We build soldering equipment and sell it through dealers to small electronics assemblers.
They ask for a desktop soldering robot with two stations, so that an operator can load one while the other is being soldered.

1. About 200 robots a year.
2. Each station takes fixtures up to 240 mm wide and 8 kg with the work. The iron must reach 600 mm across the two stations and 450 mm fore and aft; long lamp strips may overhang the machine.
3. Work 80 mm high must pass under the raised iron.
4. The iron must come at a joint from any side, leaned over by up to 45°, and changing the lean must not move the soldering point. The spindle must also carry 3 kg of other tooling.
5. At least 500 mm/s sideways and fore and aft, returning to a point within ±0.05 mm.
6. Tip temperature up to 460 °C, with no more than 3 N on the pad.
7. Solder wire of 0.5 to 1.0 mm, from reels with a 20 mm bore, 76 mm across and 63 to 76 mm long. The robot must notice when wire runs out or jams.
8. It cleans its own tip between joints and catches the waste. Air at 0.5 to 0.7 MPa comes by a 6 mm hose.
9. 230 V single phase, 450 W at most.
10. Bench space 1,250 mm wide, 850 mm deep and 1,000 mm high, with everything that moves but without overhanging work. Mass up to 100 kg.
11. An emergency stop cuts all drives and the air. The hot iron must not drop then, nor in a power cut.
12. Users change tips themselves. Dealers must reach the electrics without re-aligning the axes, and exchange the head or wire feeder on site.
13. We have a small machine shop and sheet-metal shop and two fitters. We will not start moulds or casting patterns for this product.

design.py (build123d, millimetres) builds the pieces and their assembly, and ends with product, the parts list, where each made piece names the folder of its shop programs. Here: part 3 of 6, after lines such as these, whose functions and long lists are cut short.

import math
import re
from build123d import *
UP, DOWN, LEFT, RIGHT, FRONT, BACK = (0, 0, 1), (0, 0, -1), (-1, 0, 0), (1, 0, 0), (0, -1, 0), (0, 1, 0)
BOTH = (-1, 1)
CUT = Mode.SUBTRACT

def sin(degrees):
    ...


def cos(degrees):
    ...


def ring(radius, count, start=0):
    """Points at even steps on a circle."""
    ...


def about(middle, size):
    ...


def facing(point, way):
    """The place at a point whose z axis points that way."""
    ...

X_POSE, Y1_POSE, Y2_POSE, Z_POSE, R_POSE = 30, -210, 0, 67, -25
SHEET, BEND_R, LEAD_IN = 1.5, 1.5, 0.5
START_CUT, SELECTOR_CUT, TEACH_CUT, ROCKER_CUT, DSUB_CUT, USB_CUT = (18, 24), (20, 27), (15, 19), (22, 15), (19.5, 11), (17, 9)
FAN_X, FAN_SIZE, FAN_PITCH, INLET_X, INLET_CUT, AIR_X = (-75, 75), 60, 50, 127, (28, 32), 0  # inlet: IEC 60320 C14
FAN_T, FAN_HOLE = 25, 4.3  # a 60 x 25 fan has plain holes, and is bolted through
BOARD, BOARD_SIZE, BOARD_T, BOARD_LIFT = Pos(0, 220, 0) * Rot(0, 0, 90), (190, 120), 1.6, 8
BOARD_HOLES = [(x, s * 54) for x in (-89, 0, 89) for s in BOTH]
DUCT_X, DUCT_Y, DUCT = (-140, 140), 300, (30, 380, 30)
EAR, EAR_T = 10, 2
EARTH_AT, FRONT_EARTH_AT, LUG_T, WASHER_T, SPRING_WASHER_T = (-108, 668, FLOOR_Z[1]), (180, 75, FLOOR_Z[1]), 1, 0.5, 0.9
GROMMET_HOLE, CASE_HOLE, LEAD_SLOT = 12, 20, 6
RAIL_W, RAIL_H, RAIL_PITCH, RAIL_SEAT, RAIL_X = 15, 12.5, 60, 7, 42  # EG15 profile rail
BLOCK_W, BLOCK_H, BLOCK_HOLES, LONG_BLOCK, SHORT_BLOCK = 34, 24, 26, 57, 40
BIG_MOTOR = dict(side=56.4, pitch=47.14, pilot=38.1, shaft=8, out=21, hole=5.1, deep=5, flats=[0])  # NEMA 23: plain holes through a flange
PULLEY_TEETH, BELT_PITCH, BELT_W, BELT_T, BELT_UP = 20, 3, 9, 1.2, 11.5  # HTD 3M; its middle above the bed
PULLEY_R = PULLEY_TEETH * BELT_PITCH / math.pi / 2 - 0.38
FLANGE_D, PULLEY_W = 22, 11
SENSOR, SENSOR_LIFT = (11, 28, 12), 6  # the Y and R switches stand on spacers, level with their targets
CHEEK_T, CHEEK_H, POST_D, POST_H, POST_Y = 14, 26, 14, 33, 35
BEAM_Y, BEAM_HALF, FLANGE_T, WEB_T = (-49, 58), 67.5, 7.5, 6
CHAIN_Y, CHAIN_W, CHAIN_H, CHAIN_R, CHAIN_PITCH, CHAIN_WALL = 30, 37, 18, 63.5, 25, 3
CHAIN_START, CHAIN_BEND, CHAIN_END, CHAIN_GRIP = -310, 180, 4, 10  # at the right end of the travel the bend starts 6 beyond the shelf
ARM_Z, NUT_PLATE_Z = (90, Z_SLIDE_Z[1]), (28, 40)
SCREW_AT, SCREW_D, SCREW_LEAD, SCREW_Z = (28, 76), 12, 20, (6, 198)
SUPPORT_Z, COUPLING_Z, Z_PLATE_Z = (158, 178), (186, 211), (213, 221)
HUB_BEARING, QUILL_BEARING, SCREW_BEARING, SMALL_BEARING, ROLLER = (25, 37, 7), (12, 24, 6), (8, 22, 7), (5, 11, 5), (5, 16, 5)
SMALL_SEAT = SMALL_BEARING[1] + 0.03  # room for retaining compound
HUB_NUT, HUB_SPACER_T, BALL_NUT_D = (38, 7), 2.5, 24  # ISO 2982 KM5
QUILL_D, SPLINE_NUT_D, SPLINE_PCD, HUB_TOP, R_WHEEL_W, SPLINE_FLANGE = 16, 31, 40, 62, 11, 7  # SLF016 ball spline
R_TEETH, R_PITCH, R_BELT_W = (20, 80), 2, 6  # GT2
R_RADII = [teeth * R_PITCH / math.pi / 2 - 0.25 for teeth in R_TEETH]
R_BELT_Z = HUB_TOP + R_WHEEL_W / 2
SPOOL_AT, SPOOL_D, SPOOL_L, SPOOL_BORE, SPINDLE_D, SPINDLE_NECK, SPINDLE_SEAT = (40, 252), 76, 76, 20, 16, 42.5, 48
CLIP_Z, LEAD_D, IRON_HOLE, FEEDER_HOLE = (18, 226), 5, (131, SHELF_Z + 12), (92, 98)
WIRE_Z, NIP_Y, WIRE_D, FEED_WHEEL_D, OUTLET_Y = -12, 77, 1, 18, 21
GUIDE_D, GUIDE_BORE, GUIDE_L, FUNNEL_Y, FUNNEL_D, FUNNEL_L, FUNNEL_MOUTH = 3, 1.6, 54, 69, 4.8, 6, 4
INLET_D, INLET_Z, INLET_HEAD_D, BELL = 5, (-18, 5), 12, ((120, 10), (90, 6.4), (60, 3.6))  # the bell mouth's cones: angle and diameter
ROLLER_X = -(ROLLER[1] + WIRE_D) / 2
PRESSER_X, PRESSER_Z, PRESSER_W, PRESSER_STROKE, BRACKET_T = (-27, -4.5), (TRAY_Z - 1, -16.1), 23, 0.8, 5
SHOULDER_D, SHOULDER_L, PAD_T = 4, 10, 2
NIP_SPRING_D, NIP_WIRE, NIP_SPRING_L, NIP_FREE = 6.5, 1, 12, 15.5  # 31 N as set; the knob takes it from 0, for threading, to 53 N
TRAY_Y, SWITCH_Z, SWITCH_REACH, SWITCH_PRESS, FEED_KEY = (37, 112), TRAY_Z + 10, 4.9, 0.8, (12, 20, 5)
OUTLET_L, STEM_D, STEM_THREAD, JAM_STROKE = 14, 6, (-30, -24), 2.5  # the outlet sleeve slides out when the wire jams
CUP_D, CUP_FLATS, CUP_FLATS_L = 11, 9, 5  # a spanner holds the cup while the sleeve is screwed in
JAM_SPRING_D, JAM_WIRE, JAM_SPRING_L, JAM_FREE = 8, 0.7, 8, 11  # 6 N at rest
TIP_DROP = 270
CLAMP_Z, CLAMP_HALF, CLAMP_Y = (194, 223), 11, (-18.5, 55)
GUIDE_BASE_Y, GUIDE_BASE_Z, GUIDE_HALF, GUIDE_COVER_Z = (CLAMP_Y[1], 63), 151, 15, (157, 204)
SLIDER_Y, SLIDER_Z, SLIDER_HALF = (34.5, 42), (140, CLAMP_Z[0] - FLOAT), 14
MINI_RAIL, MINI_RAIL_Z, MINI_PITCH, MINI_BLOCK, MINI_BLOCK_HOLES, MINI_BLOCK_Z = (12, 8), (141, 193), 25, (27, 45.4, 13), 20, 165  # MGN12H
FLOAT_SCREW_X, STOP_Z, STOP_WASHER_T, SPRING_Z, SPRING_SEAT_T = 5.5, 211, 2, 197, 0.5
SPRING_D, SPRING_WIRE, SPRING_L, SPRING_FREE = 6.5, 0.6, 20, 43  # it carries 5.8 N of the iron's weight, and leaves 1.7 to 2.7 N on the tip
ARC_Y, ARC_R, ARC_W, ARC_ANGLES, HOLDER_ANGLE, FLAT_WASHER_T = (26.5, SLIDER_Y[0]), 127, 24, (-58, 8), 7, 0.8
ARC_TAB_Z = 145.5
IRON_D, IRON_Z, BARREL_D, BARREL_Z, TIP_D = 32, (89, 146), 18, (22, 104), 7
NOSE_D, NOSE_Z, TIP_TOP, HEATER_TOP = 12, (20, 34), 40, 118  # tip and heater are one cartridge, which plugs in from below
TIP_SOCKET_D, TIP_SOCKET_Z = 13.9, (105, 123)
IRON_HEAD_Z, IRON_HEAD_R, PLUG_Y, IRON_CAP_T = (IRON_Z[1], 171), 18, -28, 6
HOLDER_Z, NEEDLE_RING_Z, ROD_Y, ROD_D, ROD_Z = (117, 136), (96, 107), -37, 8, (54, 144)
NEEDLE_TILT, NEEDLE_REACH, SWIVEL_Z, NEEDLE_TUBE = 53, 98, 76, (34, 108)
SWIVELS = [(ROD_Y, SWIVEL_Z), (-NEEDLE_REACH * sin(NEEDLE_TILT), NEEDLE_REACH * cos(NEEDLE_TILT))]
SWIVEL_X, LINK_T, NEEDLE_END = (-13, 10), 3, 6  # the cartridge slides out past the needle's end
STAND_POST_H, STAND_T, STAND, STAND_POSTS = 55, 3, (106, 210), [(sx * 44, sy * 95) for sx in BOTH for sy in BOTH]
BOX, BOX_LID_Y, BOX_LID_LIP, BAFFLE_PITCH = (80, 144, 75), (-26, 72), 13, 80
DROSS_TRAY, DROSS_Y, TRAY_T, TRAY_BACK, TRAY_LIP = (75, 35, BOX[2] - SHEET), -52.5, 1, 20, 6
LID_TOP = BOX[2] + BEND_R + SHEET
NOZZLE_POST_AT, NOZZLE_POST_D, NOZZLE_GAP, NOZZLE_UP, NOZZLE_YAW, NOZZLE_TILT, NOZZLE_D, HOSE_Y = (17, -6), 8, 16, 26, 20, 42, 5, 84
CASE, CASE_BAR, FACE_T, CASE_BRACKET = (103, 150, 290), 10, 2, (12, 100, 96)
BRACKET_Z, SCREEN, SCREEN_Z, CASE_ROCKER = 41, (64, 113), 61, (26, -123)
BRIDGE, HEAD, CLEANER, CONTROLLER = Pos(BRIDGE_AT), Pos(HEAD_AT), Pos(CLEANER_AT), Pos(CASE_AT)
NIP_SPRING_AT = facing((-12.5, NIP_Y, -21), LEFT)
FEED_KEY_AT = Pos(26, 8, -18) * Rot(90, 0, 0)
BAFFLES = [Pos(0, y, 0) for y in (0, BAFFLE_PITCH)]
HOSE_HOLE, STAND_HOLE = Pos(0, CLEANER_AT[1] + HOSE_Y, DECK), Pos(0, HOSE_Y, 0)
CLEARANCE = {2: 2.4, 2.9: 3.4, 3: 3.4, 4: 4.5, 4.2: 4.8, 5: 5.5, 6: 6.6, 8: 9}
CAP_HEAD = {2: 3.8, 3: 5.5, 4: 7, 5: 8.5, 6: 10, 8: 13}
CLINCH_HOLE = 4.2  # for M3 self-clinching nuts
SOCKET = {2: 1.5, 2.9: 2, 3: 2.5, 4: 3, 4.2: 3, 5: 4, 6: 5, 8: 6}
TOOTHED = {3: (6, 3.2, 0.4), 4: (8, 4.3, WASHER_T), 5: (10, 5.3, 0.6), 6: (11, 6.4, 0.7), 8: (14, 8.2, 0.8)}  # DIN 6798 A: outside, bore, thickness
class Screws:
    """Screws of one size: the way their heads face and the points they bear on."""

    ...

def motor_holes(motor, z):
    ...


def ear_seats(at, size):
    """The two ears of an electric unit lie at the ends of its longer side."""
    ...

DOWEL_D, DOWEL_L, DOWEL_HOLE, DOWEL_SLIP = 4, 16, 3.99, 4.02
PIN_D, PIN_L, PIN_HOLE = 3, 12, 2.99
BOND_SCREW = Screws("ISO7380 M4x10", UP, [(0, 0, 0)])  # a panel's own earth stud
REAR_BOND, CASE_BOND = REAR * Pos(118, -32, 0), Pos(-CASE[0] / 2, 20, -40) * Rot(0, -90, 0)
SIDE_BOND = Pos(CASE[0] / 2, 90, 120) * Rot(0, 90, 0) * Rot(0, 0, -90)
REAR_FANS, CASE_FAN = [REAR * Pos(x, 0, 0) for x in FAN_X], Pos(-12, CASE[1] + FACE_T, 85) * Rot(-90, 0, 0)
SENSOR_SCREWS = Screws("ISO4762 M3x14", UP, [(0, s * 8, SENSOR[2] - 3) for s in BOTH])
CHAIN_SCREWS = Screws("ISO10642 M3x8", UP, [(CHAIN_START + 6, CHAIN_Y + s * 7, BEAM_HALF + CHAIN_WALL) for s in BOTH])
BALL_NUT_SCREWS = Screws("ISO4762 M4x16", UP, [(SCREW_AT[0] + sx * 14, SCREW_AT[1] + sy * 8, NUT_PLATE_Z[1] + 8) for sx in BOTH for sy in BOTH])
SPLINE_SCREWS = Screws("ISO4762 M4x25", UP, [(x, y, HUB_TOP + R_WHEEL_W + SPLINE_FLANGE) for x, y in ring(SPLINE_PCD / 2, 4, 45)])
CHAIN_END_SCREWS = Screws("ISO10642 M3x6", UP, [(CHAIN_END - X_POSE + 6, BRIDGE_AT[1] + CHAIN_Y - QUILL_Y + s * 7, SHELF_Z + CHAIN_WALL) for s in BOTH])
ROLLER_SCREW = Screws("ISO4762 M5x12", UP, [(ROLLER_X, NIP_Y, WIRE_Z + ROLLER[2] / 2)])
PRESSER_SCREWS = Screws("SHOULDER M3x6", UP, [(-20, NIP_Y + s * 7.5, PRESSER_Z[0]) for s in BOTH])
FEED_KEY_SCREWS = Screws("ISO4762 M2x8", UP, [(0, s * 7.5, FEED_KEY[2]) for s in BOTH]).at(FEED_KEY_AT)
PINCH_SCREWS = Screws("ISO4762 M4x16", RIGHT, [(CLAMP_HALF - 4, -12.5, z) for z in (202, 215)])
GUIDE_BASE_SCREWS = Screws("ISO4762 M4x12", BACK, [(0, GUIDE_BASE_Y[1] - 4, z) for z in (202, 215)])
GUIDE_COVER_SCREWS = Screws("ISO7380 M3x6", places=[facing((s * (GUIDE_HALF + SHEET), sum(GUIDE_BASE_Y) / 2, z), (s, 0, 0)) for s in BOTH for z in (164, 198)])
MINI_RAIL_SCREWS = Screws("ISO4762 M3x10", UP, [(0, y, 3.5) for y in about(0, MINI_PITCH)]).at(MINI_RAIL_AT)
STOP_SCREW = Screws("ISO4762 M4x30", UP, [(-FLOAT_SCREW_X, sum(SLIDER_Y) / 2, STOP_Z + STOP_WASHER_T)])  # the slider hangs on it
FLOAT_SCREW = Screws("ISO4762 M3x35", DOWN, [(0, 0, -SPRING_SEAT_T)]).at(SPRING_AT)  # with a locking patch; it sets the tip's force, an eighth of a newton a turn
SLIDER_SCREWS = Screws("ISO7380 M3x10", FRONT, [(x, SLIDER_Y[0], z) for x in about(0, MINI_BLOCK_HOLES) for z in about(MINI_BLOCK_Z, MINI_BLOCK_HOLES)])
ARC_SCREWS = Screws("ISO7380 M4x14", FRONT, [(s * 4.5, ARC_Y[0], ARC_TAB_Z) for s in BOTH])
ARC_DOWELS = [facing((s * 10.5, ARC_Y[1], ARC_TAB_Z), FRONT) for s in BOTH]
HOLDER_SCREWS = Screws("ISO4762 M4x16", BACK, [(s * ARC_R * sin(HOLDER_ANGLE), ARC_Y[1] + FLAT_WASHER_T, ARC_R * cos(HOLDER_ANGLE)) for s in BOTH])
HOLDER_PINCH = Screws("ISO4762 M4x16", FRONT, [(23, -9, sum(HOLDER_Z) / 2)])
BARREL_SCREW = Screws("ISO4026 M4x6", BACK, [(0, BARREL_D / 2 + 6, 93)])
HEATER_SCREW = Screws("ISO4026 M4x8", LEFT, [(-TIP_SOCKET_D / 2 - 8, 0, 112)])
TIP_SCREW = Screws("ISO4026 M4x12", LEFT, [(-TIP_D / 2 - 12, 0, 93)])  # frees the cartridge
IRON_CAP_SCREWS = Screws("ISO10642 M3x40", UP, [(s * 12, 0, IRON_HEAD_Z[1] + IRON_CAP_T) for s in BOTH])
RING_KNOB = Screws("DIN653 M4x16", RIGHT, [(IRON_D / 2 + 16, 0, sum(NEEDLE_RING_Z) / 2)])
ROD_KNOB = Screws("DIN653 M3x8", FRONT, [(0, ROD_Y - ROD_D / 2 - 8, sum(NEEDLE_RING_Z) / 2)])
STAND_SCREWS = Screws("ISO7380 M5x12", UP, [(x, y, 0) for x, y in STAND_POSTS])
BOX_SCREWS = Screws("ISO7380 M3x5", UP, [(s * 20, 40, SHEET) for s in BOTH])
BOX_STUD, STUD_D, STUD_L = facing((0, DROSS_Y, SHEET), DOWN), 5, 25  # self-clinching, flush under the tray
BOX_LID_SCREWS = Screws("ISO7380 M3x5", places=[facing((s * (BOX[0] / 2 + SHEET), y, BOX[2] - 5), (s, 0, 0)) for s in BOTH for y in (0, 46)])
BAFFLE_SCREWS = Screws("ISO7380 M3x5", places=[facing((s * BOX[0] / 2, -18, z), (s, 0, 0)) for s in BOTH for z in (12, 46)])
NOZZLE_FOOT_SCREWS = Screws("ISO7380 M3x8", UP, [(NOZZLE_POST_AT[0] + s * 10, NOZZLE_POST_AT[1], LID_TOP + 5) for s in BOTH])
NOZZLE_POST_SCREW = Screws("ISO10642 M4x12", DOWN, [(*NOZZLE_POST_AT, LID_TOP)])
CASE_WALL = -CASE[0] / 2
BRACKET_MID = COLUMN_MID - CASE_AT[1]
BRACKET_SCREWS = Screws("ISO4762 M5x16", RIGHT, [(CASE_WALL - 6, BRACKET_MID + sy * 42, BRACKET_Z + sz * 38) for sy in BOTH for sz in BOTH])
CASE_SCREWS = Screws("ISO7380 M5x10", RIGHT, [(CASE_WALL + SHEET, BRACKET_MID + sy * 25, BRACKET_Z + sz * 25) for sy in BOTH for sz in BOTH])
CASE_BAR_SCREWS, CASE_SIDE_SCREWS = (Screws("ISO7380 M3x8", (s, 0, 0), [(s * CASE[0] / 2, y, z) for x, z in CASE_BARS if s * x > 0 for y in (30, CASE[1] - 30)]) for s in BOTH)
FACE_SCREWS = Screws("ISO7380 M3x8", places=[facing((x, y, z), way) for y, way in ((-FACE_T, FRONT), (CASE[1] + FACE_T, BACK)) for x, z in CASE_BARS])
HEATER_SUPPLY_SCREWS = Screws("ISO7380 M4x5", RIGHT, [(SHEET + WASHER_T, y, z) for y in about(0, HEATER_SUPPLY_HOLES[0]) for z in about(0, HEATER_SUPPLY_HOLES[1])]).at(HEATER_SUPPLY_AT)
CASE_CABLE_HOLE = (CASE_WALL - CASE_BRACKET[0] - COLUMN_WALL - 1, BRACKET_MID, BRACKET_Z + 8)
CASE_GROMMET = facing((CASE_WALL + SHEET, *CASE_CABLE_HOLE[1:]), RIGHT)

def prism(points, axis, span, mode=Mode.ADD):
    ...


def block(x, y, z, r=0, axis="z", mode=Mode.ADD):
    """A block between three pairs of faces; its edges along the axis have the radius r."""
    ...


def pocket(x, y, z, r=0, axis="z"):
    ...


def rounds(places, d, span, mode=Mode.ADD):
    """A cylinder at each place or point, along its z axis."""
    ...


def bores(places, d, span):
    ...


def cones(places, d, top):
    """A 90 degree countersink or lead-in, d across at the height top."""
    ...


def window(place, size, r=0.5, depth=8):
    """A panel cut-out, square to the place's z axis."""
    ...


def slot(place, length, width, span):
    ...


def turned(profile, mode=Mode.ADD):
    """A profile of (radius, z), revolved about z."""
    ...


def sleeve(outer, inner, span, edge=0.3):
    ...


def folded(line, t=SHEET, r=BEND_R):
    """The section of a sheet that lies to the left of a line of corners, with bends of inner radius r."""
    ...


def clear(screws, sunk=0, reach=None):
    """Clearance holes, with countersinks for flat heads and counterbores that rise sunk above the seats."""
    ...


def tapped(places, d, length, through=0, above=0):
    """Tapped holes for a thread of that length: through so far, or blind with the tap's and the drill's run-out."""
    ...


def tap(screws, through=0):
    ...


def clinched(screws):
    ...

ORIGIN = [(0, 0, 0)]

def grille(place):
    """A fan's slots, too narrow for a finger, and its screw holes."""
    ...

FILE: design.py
def make_pressure_block():  # slides under two shoulder screws, whose slots end its stroke before the roller meets the wheel
    with BuildPart() as p:
        block(PRESSER_X, about(NIP_Y, PRESSER_W), PRESSER_Z, 4.5)
        rounds([(ROLLER_X, NIP_Y, 0)], 7.5, (PRESSER_Z[1], WIRE_Z - ROLLER[2] / 2))
        tap(ROLLER_SCREW, 20)
        for place in PRESSER_SCREWS.places:
            slot(place, SHOULDER_D + 2 * PRESSER_STROKE, SHOULDER_D + 0.1, (0, SHOULDER_L))
        bores([NIP_SPRING_AT], NIP_SPRING_D + 0.5, (0, 20))
    return p.part


def make_nip_spring():
    return coil(NIP_SPRING_D, NIP_WIRE, NIP_SPRING_L)


def make_spring_pad():  # between the knob and the spring
    r, spigot = NIP_SPRING_D / 2 + 0.15, NIP_SPRING_D / 2 - NIP_WIRE - 0.15
    with BuildPart() as p:
        turned([(0, -2), (spigot, -2), (spigot, 0), (r, 0), (r, PAD_T), (0, PAD_T)])
    return p.part


def make_wire_guide():
    with BuildPart() as p:
        with BuildSketch():
            Circle(GUIDE_D / 2)
            Circle(GUIDE_BORE / 2, mode=CUT)
        extrude(amount=GUIDE_L)
    return p.part


def mouth(steps, top):
    """The (radius, z) line of a mouth of cones, each an angle and its diameter, from the face at top down to the wire's bore."""
    line = [(steps[0][1] / 2, top)]
    for (angle, wide), narrow in zip(steps, [d for _, d in steps[1:]] + [GUIDE_BORE]):
        line.append((narrow / 2, line[-1][1] - (wide - narrow) / 2 * cos(angle / 2) / sin(angle / 2)))
    return line


def make_guide_funnel():  # catches the wire's end behind the nip
    r, seat, half = FUNNEL_D / 2, GUIDE_D / 2 + 0.025, FUNNEL_L / 2
    with BuildPart() as p:
        turned([(r, -FUNNEL_L), (r, 0), *mouth([(60, FUNNEL_MOUTH)], 0), (GUIDE_BORE / 2, -half), (seat, -half), (seat, -FUNNEL_L)])
    return p.part


def make_inlet_guide():
    """Its bell mouth takes the wire from either end of the reel."""
    (end, top), r, head = INLET_Z, INLET_D / 2, INLET_HEAD_D / 2
    with BuildPart() as p:
        turned([(GUIDE_BORE / 2, end), (r - 0.3, end), (r, end + 0.3), (r, 0), (head, 0), (head, top - 0.3), (head - 0.3, top), *mouth(BELL, top)])
    return p.part


def make_outlet_sleeve():
    """Wire that jams in the tube draws the sleeve out, and its cup lets go of a switch."""
    (end, start), r = STEM_THREAD, STEM_D / 2
    with BuildPart() as p:
        turned([(0, end), (r - 0.7, end), (r, end + 0.7), (r, start), (r - 0.6, start), (r - 0.6, start + 2), (r, start + 2), (r, 0), (6.5, 0),
                (6.5, OUTLET_L - 0.5), (6, OUTLET_L), (0, OUTLET_L)])
        bores(ORIGIN, GUIDE_D + 0.05, (end, OUTLET_L))
        tapped([(0, 0, OUTLET_L)], 5, 4)
    return p.part

def make_sleeve_cup():  # seats the spring, and its rim ends the stroke
    with BuildPart() as p:
        sleeve(CUP_D, STEM_D, (STEM_THREAD[0], OUTLET_Y - TRAY_Y[0] - JAM_STROKE))
        bores(ORIGIN, JAM_SPRING_D + 0.5, (STEM_THREAD[1], 0))
        for s in BOTH:
            pocket(about(0, CUP_D), (s * CUP_FLATS / 2, s * CUP_D), (STEM_THREAD[0], STEM_THREAD[0] + CUP_FLATS_L))
    return p.part


def coil(d, wire, length):
    """A coil spring, as the tube that it fills."""
    with BuildPart() as p:
        with BuildSketch():
            Circle(d / 2)
            Circle(d / 2 - wire, mode=CUT)
        extrude(amount=length)
    return p.part


def make_sleeve_spring():
    return coil(JAM_SPRING_D, JAM_WIRE, JAM_SPRING_L)


# ================================================================ iron
def make_quill_clamp():
    with BuildPart() as p:
        block((-CLAMP_HALF, CLAMP_HALF), CLAMP_Y, CLAMP_Z, 1)
        bores(ORIGIN, QUILL_D + 0.02, CLAMP_Z)  # 16 H7, for the h7 quill
        cones(ORIGIN, QUILL_D + 1, CLAMP_Z[1])
        pocket((-1, 1), (CLAMP_Y[0], 0), CLAMP_Z)
        tap(PINCH_SCREWS, 20)
        clear(PINCH_SCREWS, 5, CLAMP_HALF - 4)
        tap(GUIDE_BASE_SCREWS)
        for screw, hole, room, floor in ((STOP_SCREW, 4.8, 8.5, STOP_Z), (FLOAT_SCREW, 3.8, SPRING_D + 1, SPRING_Z)):
            x, y, _ = screw.places[0].position
            bores([(x, y, 0)], hole, CLAMP_Z)
            bores([(x, y, 0)], room, (floor, CLAMP_Z[1]))
    return p.part


def make_guide_base():
    with BuildPart() as p:
        block((-GUIDE_HALF, GUIDE_HALF), GUIDE_BASE_Y, (GUIDE_BASE_Z, CLAMP_Z[1]), 1, "y")
        block(about(0, MINI_RAIL[0]), GUIDE_BASE_Y, (MINI_RAIL_Z[0], GUIDE_BASE_Z))  # under the rail's end
        clear(GUIDE_BASE_SCREWS, 5)
        tap(MINI_RAIL_SCREWS, 12)
        tap(GUIDE_COVER_SCREWS)
    return p.part


def make_guide_cover():
    with BuildPart() as p:
        block((0, SHEET), (30, GUIDE_BASE_Y[1]), GUIDE_COVER_Z, 1, "x")
        clear(GUIDE_COVER_SCREWS.seen_from(Pos(GUIDE_HALF, 0, 0)))
    return p.part


def make_iron_slider():
    with BuildPart() as p:
        block((-SLIDER_HALF, SLIDER_HALF), SLIDER_Y, SLIDER_Z, 1, "y")
        tap(STOP_SCREW)
        tapped(FLOAT_SCREW.places, 3, FLOAT_SCREW.length + 1)
        clear(SLIDER_SCREWS)
        tap(ARC_SCREWS, 18)
        bores(ARC_DOWELS, PIN_HOLE, (-PIN_L, 0))
    return p.part


def make_float_spring():
    return coil(SPRING_D, SPRING_WIRE, SPRING_L)


def make_tilt_arc():
    """Its slot is centred on the tip, so the iron tilts without the tip moving."""
    with BuildPart() as p:
        with BuildSketch(Plane.XZ.offset(-ARC_Y[1])) as plate:
            path = Edge.make_circle(ARC_R, start_angle=90 - ARC_ANGLES[1], end_angle=90 - ARC_ANGLES[0])
            SlotArc(path, ARC_W)
            with Locations((0, ARC_TAB_Z - 3.5)):
                RectangleRounded(2 * SLIDER_HALF, 18, 2)
            fillet([v for v in plate.vertices() if abs(math.hypot(v.X, v.Y) - ARC_R - ARC_W / 2) < 0.01 and abs(abs(v.X) - SLIDER_HALF) < 0.01], 3)
            SlotArc(path, HOLDER_SCREWS.d + 0.1, mode=CUT)
        extrude(amount=ARC_Y[1] - ARC_Y[0])
        clear(ARC_SCREWS)
        bores(ARC_DOWELS, PIN_HOLE, (0, PIN_L))
    return p.part


def make_iron_holder():
    with BuildPart() as p:
        prism([(-20, ARC_Y[0], 2), (-20, -22, 20), (14, -22, 12), (17, -9, 3), (28, -9, 2), (28, 9, 2), (20, 9, 3), (20, ARC_Y[0], 2)], "z", HOLDER_Z)
        bores(ORIGIN, IRON_D + 0.04, HOLDER_Z)
        cones(ORIGIN, IRON_D + 1, HOLDER_Z[1])
        pocket((0, 30), (-1, 1), HOLDER_Z)
        tap(HOLDER_PINCH, 24)
        clear(HOLDER_PINCH, reach=9)
        tap(HOLDER_SCREWS)
    return p.part


def make_iron_body():
    (bottom, top), r, seat = IRON_Z, IRON_D / 2, BARREL_D / 2 + 0.02
    with BuildPart() as p:
        turned([(seat + LEAD_IN, bottom), (r - 1, bottom), (r, bottom + 1), (r, top), (7, top), (7, BARREL_Z[1]), (seat, BARREL_Z[1]), (seat, bottom + LEAD_IN)])
        tapped(BARREL_SCREW.places, 4, 6, 8, 2)
        tapped(HEATER_SCREW.places, 4, 8, 10, 2)
        tapped(TIP_SCREW.places, 4, 12, 8, 2)
        tap(IRON_CAP_SCREWS)
    return p.part


def iron_head_plan(z):
    with BuildSketch(Plane.XY.offset(z)) as sketch:
        with Locations((0, PLUG_Y / 2)):
            SlotCenterToCenter(-PLUG_Y, 2 * IRON_HEAD_R, 90)
    return sketch.sketch


def make_iron_head():
    bottom, top = IRON_HEAD_Z
    with BuildPart() as p:
        extrude(iron_head_plan(bottom), top - bottom)
        pocket((-8, 8), (PLUG_Y - 8, 8), (bottom + 3, top), 6)  # the heater's leads
        bores(ORIGIN, 12, (bottom, top))
        bores([(s * 12, 0, 0) for s in BOTH], CLEARANCE[3], IRON_HEAD_Z)
    return p.part


def make_iron_cap():
    with BuildPart() as p:
        extrude(iron_head_plan(IRON_HEAD_Z[1]), IRON_CAP_T)
        bores([(0, PLUG_Y, IRON_HEAD_Z[1])], 12, (0, IRON_CAP_T))  # M12 x 1, for a GX12 socket
        clear(IRON_CAP_SCREWS)
    return p.part


def make_iron_barrel():
    (bottom, top), r, nose, seat = BARREL_Z, BARREL_D / 2, NOSE_D / 2, TIP_D / 2 + 0.05
    with BuildPart() as p:
        turned([(seat, NOSE_Z[0]), (nose, NOSE_Z[0]), (nose, bottom), (r - 1.5, bottom), (r, bottom + 1.5), (r, top - LEAD_IN), (r - LEAD_IN, top), (7.5, top),
                (7.5, NOSE_Z[1]), (seat, NOSE_Z[1])])
        clear(TIP_SCREW)
    return p.part


def make_needle_ring():
    with BuildPart() as p:
        prism([(-21, 21, 20), (-21, -14, 12), (-7, -27, 5), (-7, ROD_Y - 9, 4), (7, ROD_Y - 9, 4), (7, -27, 5), (23, -14, 12), (23, 21, 20)], "z", NEEDLE_RING_Z)
        bores(ORIGIN, IRON_D + 0.04, NEEDLE_RING_Z)
        bores([(0, ROD_Y, 0)], ROD_D + 0.05, NEEDLE_RING_Z)
        tap(RING_KNOB, 18)
        tap(ROD_KNOB, 10)
    return p.part


def make_needle_rod():
    with BuildPart() as p:
        sleeve(ROD_D, 0, (0, ROD_Z[1] - ROD_Z[0]), LEAD_IN)
    return p.part


def make_swivel():
    with BuildPart() as p:
        sleeve(14, 4, SWIVEL_X, LEAD_IN)  # M4 from both ends
        bores([facing((0, 0, 0), RIGHT)], ROD_D + 0.05, (-8, 8))
    return p.part


def make_needle_link():
    length = math.dist(*SWIVELS)
    with BuildPart() as p:
        with BuildSketch():
            SlotCenterToCenter(length, 12)
            with GridLocations(length, 0, 2, 1):
                Circle(CLEARANCE[4] / 2, mode=CUT)
        extrude(amount=LINK_T)
    return p.part


def make_needle_holder():
    with BuildPart() as p:
        sleeve(ROD_D, 4.2, NEEDLE_TUBE)  # lined with a length of the feed tube
        tapped([facing((0, 0, NEEDLE_TUBE[0]), DOWN), (0, 0, NEEDLE_TUBE[1])], 5, 5, 7)
    return p.part


# ================================================================ tip cleaner
def make_stand_post():
    with BuildPart() as p:
        sleeve(POST_D, 0, (0, STAND_POST_H))
        tapped([facing((0, 0, 0), DOWN), (0, 0, STAND_POST_H)], 5, 9)
    return p.part


def make_stand_plate():
    with BuildPart() as p:
        block(about(0, STAND[0]), about(0, STAND[1]), (-STAND_T, 0), 3)
        clear(STAND_SCREWS)
        tap(BOX_SCREWS, 8)
        bores([BOX_STUD], CLEARANCE[STUD_D], (0, STUD_L))
        bores([STAND_HOLE], GROMMET_HOLE, (-STAND_T, 0))  # the air hose
    return p.part


def open_box(size, t):
    """A tray folded up from one blank, with relieved corners."""
    width, length, height = size
    r = t
    for across, along, axis, span in ((width, length, "y", length / 2 - t - r - 0.25), (length, width, "x", width / 2 - t - r - 0.25)):
        prism(folded([(-across / 2, height), (-across / 2, 0), (across / 2, 0), (across / 2, height)], t, r), axis, (-span, span))
    for s in BOTH:  # the walls close the corners above the bends
        block(about(0, width), (s * length / 2, s * (length / 2 - t)), (t + r + 1, height))
        block((s * width / 2, s * (width / 2 - t)), about(0, length - 2 * t - 1), (t + r + 1, height))


def make_cleaner_box():
    with BuildPart() as p:
        open_box(BOX, SHEET)
        clear(BOX_SCREWS)
        bores([BOX_STUD], STUD_D, (0, SHEET))
        clinched(BOX_LID_SCREWS)
        clear(BAFFLE_SCREWS.at(*BAFFLES))
        for z in (12, 19, 26):  # the jet's air leaves at the back, below the baffles' slots
            slot(Pos(0, BOX[1] / 2, z) * Rot(90, 0, 0), 56, 4, (0, SHEET))
    return p.part


def make_cleaner_baffle():
    half = BOX[0] / 2 - SHEET
    with BuildPart() as p:
        prism(folded([(-half, -11), (-half, BOX_LID_Y[0] - 1), (half, BOX_LID_Y[0] - 1), (half, -11)]), "z", (4, 62))
        clinched(BAFFLE_SCREWS)
        for z in (34, 41, 48, 55):
            slot(Pos(0, BOX_LID_Y[0] - 1, z) * Rot(-90, 0, 0), 56, 4, (0, SHEET))
    return p.part


def make_cleaner_lid():
    half = BOX[0] / 2 + SHEET
    with BuildPart() as p:
        prism(folded([(half, LID_TOP - BOX_LID_LIP), (half, LID_TOP), (-half, LID_TOP), (-half, LID_TOP - BOX_LID_LIP)]), "y", BOX_LID_Y)
        clear(BOX_LID_SCREWS)
        clinched(NOZZLE_FOOT_SCREWS)
    return p.part


def make_dross_tray():  # lines the box up to its rim; the lip turns splashes back, and a finger lifts the tray by it
    (width, length, height), t = DROSS_TRAY, TRAY_T
    x, y = width / 2, length / 2
    with BuildPart() as p:
        prism(folded([(-x, height), (-x, 0), (x, 0), (x, height)], t, t), "y", about(0, length - 4 * t - 0.5))
        prism(folded([(TRAY_LIP - y, height), (-y, height), (-y, 0), (y, 0), (y, TRAY_BACK)], t, t), "x", about(0, width - 4 * t - 0.5))
        block((-x, x), (-y, t - y), (3 * t, height - 3 * t))  # the walls close the corners above the bends
        block((-x, x), (y - t, y), (3 * t, TRAY_BACK))
        for s in BOTH:
            block((s * x, s * (x - t)), about(0, length - 2 * t - 1), (3 * t, height))
    return p.part


def make_nozzle_foot():
    with BuildPart() as p:
        block(about(NOZZLE_POST_AT[0], 30), about(NOZZLE_POST_AT[1], 12), (LID_TOP, LID_TOP + 5), 2)
        clear(NOZZLE_POST_SCREW)
        clear(NOZZLE_FOOT_SCREWS)
    return p.part


def make_nozzle_post():
    with BuildPart() as p:
        sleeve(NOZZLE_POST_D, 0, (5, NOZZLE_UP + 8))
        tapped([facing((0, 0, 5), DOWN)], 4, 7)
    return p.part


def make_nozzle_clamp():
    with BuildPart() as p:
        sleeve(13, 4, (-10, NOZZLE_GAP + 8.5), LEAD_IN)  # M4 from both ends
        bores([facing((0, 0, 0), RIGHT)], NOZZLE_POST_D + 0.1, (-7, 7))
        bores([Pos(0, 0, NOZZLE_GAP) * Rot(0, 0, -NOZZLE_TILT) * facing((0, 0, 0), RIGHT)], NOZZLE_D + 0.05, (-7, 7))
    return p.part


NOZZLE_SPAN = (-31, 14)


def make_air_nozzle():
    with BuildPart() as p:
        sleeve(NOZZLE_D, 3, NOZZLE_SPAN)
    return p.part


# ================================================================ temperature controller
def make_case_bracket():
    with BuildPart() as p:
        block((CASE_WALL - CASE_BRACKET[0], CASE_WALL), about(BRACKET_MID, CASE_BRACKET[1]), about(BRACKET_Z, CASE_BRACKET[2]), 2, "x")
        bores([facing(CASE_CABLE_HOLE, RIGHT)], CASE_HOLE + 4, (0, 20))
        clear(BRACKET_SCREWS, 7)
        tap(CASE_SCREWS, 14)
    return p.part


def make_controller_case():
    half, top = CASE[0] / 2, CASE[2] / 2
    with BuildPart() as p:
        prism(folded([(half, top), (-half, top), (-half, -top), (half, -top)]), "y", (0, CASE[1]))
        bores([CASE_GROMMET], CASE_HOLE, (-SHEET, 0))
        for k in range(11):  # air comes in from below
            slot(Pos(0, 20 + 11 * k, -top), 70, 6, (0, SHEET))
        for screws in (CASE_SCREWS, CASE_BAR_SCREWS, BOND_SCREW.at(CASE_BOND)):
            clear(screws)
    return p.part


def make_controller_side():
    with BuildPart() as p:
        block((CASE[0] / 2 - SHEET, CASE[0] / 2), (0, CASE[1]), about(0, CASE[2] - 2 * SHEET - 0.4), 1, "x")
        for screws in (CASE_SIDE_SCREWS, HEATER_SUPPLY_SCREWS, BOND_SCREW.at(SIDE_BOND)):
            clear(screws)
    return p.part


def make_case_bar():
    with BuildPart() as p:
        block(about(0, CASE_BAR), (0, CASE[1]), about(0, CASE_BAR))
        tapped([facing((0, 0, 0), FRONT), facing((0, CASE[1], 0), BACK)], 3, 6)
        bores([facing((0, y, 0), RIGHT) for y in (30, CASE[1] - 30)], 3, about(0, CASE_BAR))
    return p.part


def make_controller_face():
    with BuildPart() as p:
        block(about(0, CASE[0]), (-FACE_T, 0), about(0, CASE[2]), 2, "y")
        window(Pos(0, -FACE_T, SCREEN_Z) * Rot(90, 0, 0), (SCREEN[0] - 4, SCREEN[1] - 4))
        window(Pos(CASE_ROCKER[0], -FACE_T, CASE_ROCKER[1]) * Rot(90, 0, 0), ROCKER_CUT)
        clear(FACE_SCREWS)
    return p.part


def make_controller_back():
    with BuildPart() as p:
        block(about(0, CASE[0]), (CASE[1], CASE[1] + FACE_T), about(0, CASE[2]), 2, "y")
        for k in range(-11, 1):
            slot(Pos(0, CASE[1], 11 * k) * Rot(-90, 0, 0), 76, 6, (0, FACE_T))
        grille(CASE_FAN)
        clear(FACE_SCREWS)
    return p.part


def make_controller_board():
    with BuildPart() as p:
        block(about(0, BOARD_SIZE[0]), about(0, BOARD_SIZE[1]), (0, BOARD_T))
        bores([(x, y, 0) for x, y in BOARD_HOLES], 3.2, (0, BOARD_T))
    return p.part


# ================================================================ bought parts, modelled simply
def hexagon(across, span, mode=Mode.ADD):
    prism(ring(across / 2 / cos(30), 6), "z", span, mode)


def make_screw(screws):
    d, length, kind = screws.d, screws.length, screws.kind
    shank = [(0, -length), (0.38 * d, -length), (d / 2, 0.12 * d - length)]
    with BuildPart() as p:
        if kind == "ISO4762":
            r, top = CAP_HEAD[d] / 2, d
            turned(shank + [(d / 2, 0), (r, 0), (r, 0.9 * top), (0.91 * r, top), (0, top)])
        elif kind in ("ISO7380", "TAPPING"):
            r, top = 0.95 * d, (0.55 if kind == "ISO7380" else 0.75) * d
            turned(shank + [(d / 2, 0), (r, 0), (r, 0.15 * top), (0.9 * r, 0.4 * top), (0.45 * r, top), (0, top)])
        elif kind == "ISO10642":
            top = 0
            turned(shank + [(d / 2, -0.62 * d), (1.12 * d, 0), (0, 0)])
        elif kind == "SHOULDER":
            top = SHOULDER_L + d
            turned(shank + [(d / 2, 0), (SHOULDER_D / 2, 0), (SHOULDER_D / 2, SHOULDER_L), (3.5, SHOULDER_L), (3.5, top), (0, top)])
        elif kind == "ISO4026":
            top = 0
            turned(shank + [(d / 2, 0), (0, 0)])
        elif kind == "POST":  # a D-sub's jack post
            turned(shank + [(d / 2, 0), (0, 0)])
            hexagon(5, (0, 4.8))
            bores(ORIGIN, d, (1, 4.8))
        else:  # knurled thumb screw
            turned(shank + [(d / 2, 0), (2 * d, 0), (2 * d, 0.85 * d), (0, 0.85 * d)])
            bores([(x, y, 0) for x, y in ring(2.08 * d, 18)], 0.4 * d, (0, d))
        if kind not in ("DIN653", "POST"):
            hexagon(SOCKET[d] * (1 if kind == "ISO4762" else 0.6), (top - 0.35 * d, top), CUT)
    return p.part


def race(bearing):
    return bearing[0] + 0.32 * (bearing[1] - bearing[0])


def make_ring(outer, inner, height):
    with BuildPart() as p:
        sleeve(outer, inner, (0, height), 0.1)
    return p.part


def make_toothed_washer(d):  # without its teeth
    return make_ring(*TOOTHED[d])


def make_inner_ring(bearing):
    return make_ring(race(bearing), bearing[0], bearing[2])


def make_outer_ring(bearing):
    return make_ring(bearing[1], race(bearing) + 0.1, bearing[2])


def make_lock_nut(bearing, outer):
    """A round nut whose nose bears on the inner ring only."""
    with BuildPart() as p:
        turned([(bearing[0] / 2, 0), (race(bearing) / 2 - 0.1, 0), (race(bearing) / 2 - 0.1, 0.8), (outer / 2, 0.8), (outer / 2, 6), (bearing[0] / 2, 6)])
        bores([(x, y, 0) for x, y in ring(outer / 2, 4)], 2.5, (0, 6))
    return p.part


def make_hub_nut():
    outer, height = HUB_NUT
    with BuildPart() as p:
        sleeve(outer, HUB_BEARING[0], (0, height), 1)
        with PolarLocations(outer / 2, 4):
            Box(4, 5, 2 * height, mode=CUT)
    return p.part


def make_stud_rubber(d, height, stud, length):
    with BuildPart() as p:
        turned([(0, -length), (stud / 2, -length), (stud / 2, 0), (d / 2, 0), (d / 2, 0.75 * height), (d / 2 - 0.2 * height, height), (0, height)])
    return p.part


def rail_section(width, height, play=0.0):
    r = width / 2 + play
    half = [(r, 0), (r, 0.45 * height - play), (r - 0.1 * width, 0.55 * height - play), (r - 0.1 * width, 0.65 * height + play), (r, 0.75 * height + play), (r, height + play)]
    return half + [(-x, z) for x, z in half[::-1]]


def make_rail(length, screws, size=(RAIL_W, RAIL_H)):
    with BuildPart() as p:
        prism(rail_section(*size), "y", about(0, length))
        clear(screws)
        bores(screws.places, CAP_HEAD[screws.d] + 0.5, (0, 10))
    return p.part


def block_holes(length):
    return [(sx * BLOCK_HOLES / 2, y, BLOCK_H) for sx in BOTH for y in (about(0, BLOCK_HOLES) if length == LONG_BLOCK else [0])]


MINI_HOLES = [(x, y, MINI_BLOCK[2]) for x in about(0, MINI_BLOCK_HOLES) for y in about(0, MINI_BLOCK_HOLES)]


def make_guide_block(size, holes, d, deep=6, rail=(RAIL_W, RAIL_H)):
    width, length, height = size
    with BuildPart() as p:
        block(about(0, width), about(0, 0.6 * length), (0.19 * height, height))
        block(about(0, width - 1), about(0, length), (0.19 * height, height - 0.6))  # end caps with wipers
        prism(rail_section(*rail, 0.03), "y", about(0, length), CUT)
        bores(holes, d, (-deep, 0))
    return p.part


def make_motor(motor, length):
    half, cut = motor["side"] / 2, motor["side"] / 14
    with BuildPart() as p:
        for span, corner in (((-length, 8 - length), cut), ((8 - length, -9), 2 * cut), ((-9, 0), cut / 2)):
            prism([(half, corner - half), (half, half - corner), (half - corner, half), (corner - half, half), (-half, half - corner), (-half, corner - half),
                   (corner - half, -half), (half - corner, -half)], "z", span)
        rounds(ORIGIN, motor["pilot"], (0, 1.6))
        bores(ORIGIN, motor["shaft"] + 0.06, (-30, 2))
        bores(motor_holes(motor, 0), motor["hole"], (-motor["deep"], 0))
        for x, y, _ in motor_holes(motor, 0) if motor is BIG_MOTOR else []:  # its corners are open behind the flange
            pocket(about(1.2 * x, 19), about(1.2 * y, 19), (-length, -motor["deep"]), 4.5)
    return p.part


def make_motor_shaft(motor):
    r = motor["shaft"] / 2
    with BuildPart() as p:
        sleeve(2 * r, 0, (-29.9, motor["out"]))
        with Locations(*[Rot(0, 0, angle) * Pos(r, 0, motor["out"] / 2 + 4) for angle in motor["flats"]]):
            Box(1, 2 * r, motor["out"], mode=CUT)
    return p.part


def pulley_screws(motor):
    """One on each flat of the shaft."""
    d, length = motor["screw"]
    return Screws(f"ISO4026 M{d}x{length}", RIGHT, [(motor["shaft"] / 2 - 0.5 + length, 0, (PULLEY_W + motor["hub"][1]) / 2)]).at(*[Rot(0, 0, angle) for angle in motor["flats"]])


def toothed(teeth, pitch, radius, flange):
    rounds(ORIGIN, 2 * radius, about(0, PULLEY_W))
    bores([(x, y, 0) for x, y in ring(radius - 0.08 * pitch, teeth)], 0.6 * pitch, about(0, PULLEY_W))
    rounds([(0, 0, s * (PULLEY_W - 0.8) / 2) for s in BOTH], flange, about(0, 0.8))


def make_motor_pulley(motor, pitch, radius, flange):
    (hub_d, hub_l), screws = motor["hub"], pulley_screws(motor)
    with BuildPart() as p:
        toothed(PULLEY_TEETH, pitch, radius, flange)
        rounds(ORIGIN, hub_d, (PULLEY_W / 2, PULLEY_W / 2 + hub_l))
        bores(ORIGIN, motor["shaft"] + 0.02, (-20, 20))
        tapped(screws.places, screws.d, screws.length, screws.length + 1, 2)
    return p.part


def make_idler():
    with BuildPart() as p:
        toothed(PULLEY_TEETH, BELT_PITCH, PULLEY_R, FLANGE_D)
        bores(ORIGIN, SMALL_SEAT, about(0, PULLEY_W))
    return p.part


def make_r_wheel():
    with BuildPart() as p:
        toothed(R_TEETH[1], R_PITCH, R_RADII[1], 2 * R_RADII[1] + 4)
        bores(ORIGIN, SPLINE_NUT_D + 0.04, about(0, PULLEY_W))
        clear(SPLINE_SCREWS.seen_from(Pos(0, 0, R_BELT_Z)))
    return p.part


def make_belt(radii, distance, width, t):
    """Its back only: the teeth, which lie in the grooves of the pulleys and the jaw, are left out."""
    lean = math.degrees(math.asin((radii[0] - radii[1]) / distance))
    with BuildPart() as p:
        with BuildSketch():
            for grow, mode in ((t, Mode.ADD), (0, CUT)):
                near, far = ([(x + (r + grow) * sin(lean), s * (r + grow) * cos(lean)) for s in BOTH] for x, r in zip((0, distance), radii))
                with BuildLine():
                    ThreePointArc(near[0], (-radii[0] - grow, 0), near[1])
                    Line(near[1], far[1])
                    ThreePointArc(far[1], (distance + radii[1] + grow, 0), far[0])
                    Line(far[0], near[0])
                make_face(mode=mode)
        extrude(amount=width / 2, both=True)
    return p.part


def make_home_switch():
    with BuildPart() as p:
        block(about(0, SENSOR[0]), about(0, SENSOR[1]), (0, SENSOR[2]), 1)
        clear(SENSOR_SCREWS, 4)
    return p.part


def make_ball_screw():
    shoulder = SUPPORT_Z[1] - 2 * SCREW_BEARING[2]
    with BuildPart() as p:
        turned([(0, SCREW_Z[0]), (SCREW_D / 2, SCREW_Z[0]), (SCREW_D / 2, shoulder), (4, shoulder), (4, SUPPORT_Z[1] + 7), (3, SUPPORT_Z[1] + 7), (3, SCREW_Z[1]), (0, SCREW_Z[1])])
    return p.part


def make_ball_nut():
    with BuildPart() as p:
        block(about(SCREW_AT[0], 38), about(SCREW_AT[1], 28), (NUT_PLATE_Z[1], NUT_PLATE_Z[1] + 8), 4)
        rounds([(*SCREW_AT, 0)], BALL_NUT_D, (12, NUT_PLATE_Z[1]))
        bores([(*SCREW_AT, 0)], SCREW_D + 0.06, (0, 60))
        clear(BALL_NUT_SCREWS, reach=8)
    return p.part


def make_coupling():  # without its slits and its two clamp screws
    (bottom, top), middle = COUPLING_Z, SCREW_Z[1] + 1
    with BuildPart() as p:
        turned([(3, bottom), (12.5, bottom), (12.5, middle - 3), (10, middle - 3), (10, middle + 2), (12.5, middle + 2), (12.5, top), (4, top), (4, middle), (3, middle)])
    return p.part


QUILL_END = CLAMP_Z[0] - TIP_DROP - Z_POSE
QUILL_SHOULDER = ARM_Z[1] - 2 * QUILL_BEARING[2]
SPLINES = [(s * QUILL_D / 2, 0, 0) for s in BOTH]


def make_quill():
    r = QUILL_D / 2
    with BuildPart() as p:
        turned([(0, QUILL_END), (r - LEAD_IN, QUILL_END), (r, QUILL_END + LEAD_IN), (r, QUILL_SHOULDER - 0.3), (r - 0.3, QUILL_SHOULDER), (6, QUILL_SHOULDER),
                (6, ARM_Z[1] + 8), (0, ARM_Z[1] + 8)])
        bores(SPLINES, 3, (QUILL_END, QUILL_SHOULDER))
    return p.part


def make_spline_nut():
    flange = HUB_TOP + R_WHEEL_W
    with BuildPart() as p:
        rounds(ORIGIN, SPLINE_NUT_D, (30.5, flange))
        rounds(ORIGIN, 50, (flange, flange + SPLINE_FLANGE))
        bores(ORIGIN, QUILL_D + 0.06, (0, 100))
        rounds(SPLINES, 2.94, (30.5, flange + SPLINE_FLANGE))  # the rows of balls
        clear(SPLINE_SCREWS, reach=SPLINE_FLANGE)
    return p.part


def make_cable_chain():
    low, high = BEAM_HALF + CHAIN_H / 2, BEAM_HALF + CHAIN_H / 2 + 2 * CHAIN_R
    with BuildLine(Plane.XZ.offset(-CHAIN_Y)) as line:
        Line((CHAIN_START, low), (CHAIN_BEND, low))
        ThreePointArc((CHAIN_BEND, low), (CHAIN_BEND + CHAIN_R, low + CHAIN_R), (CHAIN_BEND, high))
        Line((CHAIN_BEND, high), (CHAIN_END, high))
    path = line.wire()
    count = round(path.length / CHAIN_PITCH)
    links = [Location(Plane(path @ (k / count), x_dir=path % (k / count), z_dir=BACK)) for k in range(count + 1)]
    with BuildPart() as p:
        for half, width, mode in ((CHAIN_H / 2, CHAIN_W, Mode.ADD), (CHAIN_H / 2 - CHAIN_WALL, CHAIN_W - 8, CUT)):
            prism([(CHAIN_START, low - half), (CHAIN_BEND + CHAIN_R + half, low - half, CHAIN_R + half - 0.01), (CHAIN_BEND + CHAIN_R + half, high + half, CHAIN_R + half - 0.01),
                   (CHAIN_END, high + half), (CHAIN_END, high - half), (CHAIN_BEND + CHAIN_R - half, high - half, CHAIN_R - half - 0.01),
                   (CHAIN_BEND + CHAIN_R - half, low + half, CHAIN_R - half - 0.01), (CHAIN_START, low + half)], "y", about(CHAIN_Y, width), mode)
        with Locations(*links[1:-1]):  # gaps between the cross bars, and the links' seams
            Box(11, CHAIN_H + 2, CHAIN_W - 8, mode=CUT)
        for s in BOTH:
            with Locations(*[link * Pos(0, sy * 4.6, s * CHAIN_W / 2) * Rot(0, 0, sy * 25) for link in links[1:-1] for sy in BOTH]):
                Box(1.6, 12, 3, mode=CUT)
        for screws in (CHAIN_SCREWS, CHAIN_END_SCREWS.at(HEAD).seen_from(BRIDGE)):
            clear(screws)
            bores(screws.places, 7, (0, CHAIN_H))
    return p.part


def make_electric_unit(size, fins=0):
    """A cased unit on two ears, with a step for its terminals; a supply's ears are its maker's brackets."""
    (x, y), ends = (about(0, s) for s in size[:2]), [seat[:2] for seat in ear_seats((0, 0), size)]
    with BuildPart() as p:
        block(x, y, (0, size[2]), 1)
        for u, v in ends:
            block(about(u, EAR + 0.2), about(v, EAR + 0.2), (0, EAR_T))
        bores([(u, v, 0) for u, v in ends], CLEARANCE[4], (0, EAR_T))
        for k in range(fins):
            pocket(about((k - (fins - 1) / 2) * size[0] / (fins + 1), 4), (y[1] - 6, y[1]), (4, size[2]))
        pocket(about(0, size[0] - 6), (y[0], y[0] + 12), (size[2] - 9, size[2]))
    return p.part


def make_duct():
    width, length, height = DUCT
    with BuildPart() as p:
        block(about(0, width), about(0, length), (0, height))
        pocket(about(0, width - 4), about(0, length), (EAR_T, height))
        with Locations(*[(0, y, height) for y in range(-170, 171, 22)]):
            Box(width, 10, 2 * height - 12, mode=CUT)
        bores([(0, s * 170, 0) for s in BOTH], CLEARANCE[4], (0, EAR_T))
    return p.part


def make_fan():
    corners = [(sx * FAN_PITCH / 2, sy * FAN_PITCH / 2, 0) for sx in BOTH for sy in BOTH]
    with BuildPart() as p:
        block(about(0, FAN_SIZE), about(0, FAN_SIZE), (-FAN_T, 0), 4)
        bores(ORIGIN, FAN_SIZE - 3, (-FAN_T, 0))
        rounds(ORIGIN, 26, (-23, -2))
        with Locations(*[Rot(0, 0, 360 * k / 7) * Pos(20.5, 0, -12) * Rot(50, 0, 0) for k in range(7)]):
            Box(17.5, 1.2, 15)
        bores(corners, FAN_HOLE, (-FAN_T, 0))
    return p.part

def make_snap_in(bezel, cut, depth, panel=SHEET):
    """A panel part with a bezel, and a barb on each side that catches behind the panel."""
    half = cut[0] / 2 - 0.1
    with BuildPart() as p:
        block(about(0, bezel[0]), about(0, bezel[1]), (0, bezel[2]), 1)
        block((-half, half), about(0, cut[1] - 0.2), (-depth, 0), 0.6)
        for s in BOTH:
            prism([(s * half, -panel), (s * (half + 0.5), -panel), (s * half, -panel - 4)], "y", (-2.5, 2.5))
            pocket((s * (half - 0.8), s * (half - 1.8)), (-3, 3), (-depth, -0.5))
    return p.part


def make_key(size, z, r=1):
    with BuildPart() as p:
        block(about(0, size[0]), about(0, size[1]), (z, z + size[2]), r)
        chamfer(p.edges().group_by(Axis.Z)[-1], min(0.6, size[2] / 3))
    return p.part


def make_selector_keys():
    with BuildPart() as p:
        block((-9, 9), (-12, 12), (3, 3.6))
        with Locations(*[(sx * 4.5, sy * 9, 4.5) for sx in BOTH for sy in BOTH]):
            Box(5, 4, 2)
        with Locations(*[(s * 4.5, 0, 3.6) for s in BOTH]):
            Box(5, 8, 0.6, mode=CUT)
    return p.part


def make_rocker():
    with BuildPart() as p:
        prism([(-8.5, 2), (8.5, 2), (8.5, 5.5), (0, 3.4), (-8.5, 3)], "y", (-5.5, 5.5))
    return p.part


def make_stop_collar():
    with BuildPart() as p:
        turned([(0, -14), (11, -14), (11, 1), (14.5, 1), (14.5, 9), (11, 13), (0, 13)])
    return p.part


def make_stop_mushroom():
    with BuildPart() as p:
        turned([(0, 13), (16.5, 13), (16.5, 24, 4), (7, 27, 12), (0, 27)])
    return p.part


def make_stop_contacts():
    with BuildPart() as p:
        block((-15, 15), (-15, 15), (-29, -SHEET), 2)
        bores(ORIGIN, 22, (-15, 0))
    return p.part


def d_shape(grow):
    return [(-7.5 - grow, -3.5 - grow, 2), (7.5 + grow, -3.5 - grow, 2), (8.7 + grow, 3.5 + grow, 2), (-8.7 - grow, 3.5 + grow, 2)]


def make_dsub_shell():
    with BuildPart() as p:
        block((-15.4, 15.4), (-6.25, 6.25), (0, 1), 1)
        prism(d_shape(0.5), "z", (1, 6))
        prism(d_shape(0), "z", (1, 6), CUT)
        block(about(0, DSUB_CUT[0] - 0.4), about(0, DSUB_CUT[1] - 0.4), (-10, 0), 1)
        bores([(s * 12.5, 0, 0) for s in BOTH], 3.1, (0, 1))
    return p.part


def make_dsub_insert():
    with BuildPart() as p:
        prism(d_shape(0), "z", (1, 6.2))
        bores([(2.77 * (k - (n - 1) / 2), y, 0) for n, y in ((5, 1.42), (4, -1.42)) for k in range(n)], 1.1, (2, 7))
    return p.part


def make_usb_socket():
    with BuildPart() as p:
        block((-19, 19), (-5.5, 5.5), (-8, -SHEET), 3)
        block(about(0, USB_CUT[0] - 0.4), about(0, USB_CUT[1] - 0.4), (-26, 0.3), 0.6)
        pocket((-6.25, 6.25), (-2.55, 2.55), (-9, 1))
        block((-5.5, 5.5), (0.3, 2.1), (-9, -0.5))
        bores([(s * 15, 0, 0) for s in BOTH], 3, (-8, 0))
    return p.part


def make_fitting(d, length, stud, stud_length, tube):
    """A push-in tube fitting with its release ring."""
    with BuildPart() as p:
        turned([(1, -stud_length), (stud / 2, -stud_length), (stud / 2, 0), (d / 2, 0), (d / 2, length - 4), (d / 2 - 1.5, length - 4), (d / 2 - 1.5, length - 1.5),
                (d / 2, length - 1.5), (d / 2, length), (tube / 2, length), (tube / 2, 3), (1, 3)])
    return p.part


def make_hose_union():
    grip = NOZZLE_D / 2 - 0.04  # its collet bites the tube
    with BuildPart() as p:
        turned([(grip, -7), (5.5, -7), (5.5, 4), (4, 6), (4, 12), (5, 12), (5, 17), (2, 17), (2, 0), (grip, 0)])
        knob = [facing((0, 0, 2), FRONT)]  # its needle throttles the jet
        rounds(knob, 5, (4.5, 12))
        rounds(knob, 8, (12, 16))
    return p.part


def make_earth_lug():
    with BuildPart() as p:
        rounds(ORIGIN, 9, (0, LUG_T))
        block((0, 16), (-2.2, 2.2), (0, LUG_T))
        block((8, 16), (-2.2, 2.2), (0, 4), 1, "x")
        bores(ORIGIN, 4.3, (0, LUG_T))
    return p.part


def make_dowel(d=DOWEL_D, length=DOWEL_L, bore=0):
    with BuildPart() as p:
        sleeve(d, bore, (0, length))
    return p.part


def make_nut(d, across, height, collar=0):
    with BuildPart() as p:
        prism(ring(across / 2 / cos(30), 6, 30), "z", (0, height))
        if collar:  # round a nylon insert
            rounds(ORIGIN, across - 0.6, (height, height + collar))
        bores(ORIGIN, d, (0, height + collar))
    return p.part


def make_stud():
    r = STUD_D / 2
    with BuildPart() as p:
        turned([(0, 0), (r, 0), (r, STUD_L - 0.6), (r - 0.6, STUD_L), (0, STUD_L)])
    return p.part


def make_clinch_nut():
    with BuildPart() as p:
        turned([(1.5, -0.9), (CLINCH_HOLE / 2, -0.9), (CLINCH_HOLE / 2, 0), (3.15, 0), (3.15, 1.5), (1.5, 1.5)])
    return p.part


def make_grommet(hole=GROMMET_HOLE, t=SHEET):
    r, bore = hole / 2, hole / 2 - 1.75
    with BuildPart() as p:
        turned([(bore, 1.5), (r + 0.5, 1.5), (r + 1.5, 0), (r, 0), (r, -t), (r + 0.7, -t), (r - 0.5, -t - 1.5), (bore, -t - 1.5)])
    return p.part


CLIP_REACH = 9


def make_lead_clip():
    at = (LEAD_D / 2 + 1.2, -CLIP_REACH, 0)
    with BuildPart() as p:
        block((0, 1.2), (-CLIP_REACH, 5), (-5, 5))
        rounds([at], LEAD_D + 2.39, (-5, 5))
        bores([at], LEAD_D, (-5, 5))
        bores([facing((0, 0, 0), RIGHT)], CLEARANCE[3], (0, 2))
    return p.part


def make_reel():
    r, bore = SPOOL_D / 2, SPOOL_BORE / 2
    with BuildPart() as p:
        turned([(bore, 0), (r, 0), (r, 3), (17, 3), (17, SPOOL_L - 3), (r, SPOOL_L - 3), (r, SPOOL_L), (bore, SPOOL_L)])
    return p.part


COIL_D = 70


def make_microswitch():
    with BuildPart() as p:
        block((-3, 3), (-6.4, 6.4), (0, 6))
        bores([(0, s * 3.25, 0) for s in BOTH], 2.1, (0, 6))
    return p.part


def make_switch_lever():  # free, it stands further out than what holds it in
    with BuildPart() as p:
        prism([(3, -5), (3.2, -5), (3.2, -3), (SWITCH_REACH + SWITCH_PRESS, 6), (SWITCH_REACH + SWITCH_PRESS - 0.2, 6), (3, -3)], "z", (1, 5))
    return p.part


def make_feed_key():
    with BuildPart() as p:
        block(about(0, FEED_KEY[0]), about(0, FEED_KEY[1]), (0, FEED_KEY[2]), 1)
        clear(FEED_KEY_SCREWS.seen_from(FEED_KEY_AT))
    return p.part


def make_soldering_tip():
    r = TIP_D / 2
    with BuildPart() as p:
        turned([(0, 0), (0.8, 0), (r - 1, 9), (r - 1, 15), (r, NOSE_Z[0]), (r, TIP_TOP), (0, TIP_TOP)])
    return p.part


def make_heater():
    with BuildPart() as p:
        rounds(ORIGIN, TIP_D, (TIP_TOP, HEATER_TOP))
    return p.part


def make_tip_socket():
    with BuildPart() as p:
        rounds(ORIGIN, TIP_SOCKET_D, TIP_SOCKET_Z)
        bores(ORIGIN, TIP_D + 0.04, (TIP_SOCKET_Z[0], HEATER_TOP))
        cones([facing((0, 0, TIP_SOCKET_Z[0]), DOWN)], TIP_D + 2, 0)
    return p.part


def make_needle():
    end = NEEDLE_TUBE[0]
    with BuildPart() as p:
        turned([(0.65, NEEDLE_END), (0.9, NEEDLE_END), (0.9, end - 14), (2.5, end - 11), (2.5, end - 6), (3.5, end - 6), (3.5, end), (2.5, end), (2.5, end + 5), (0.65, end + 5)])
    return p.part
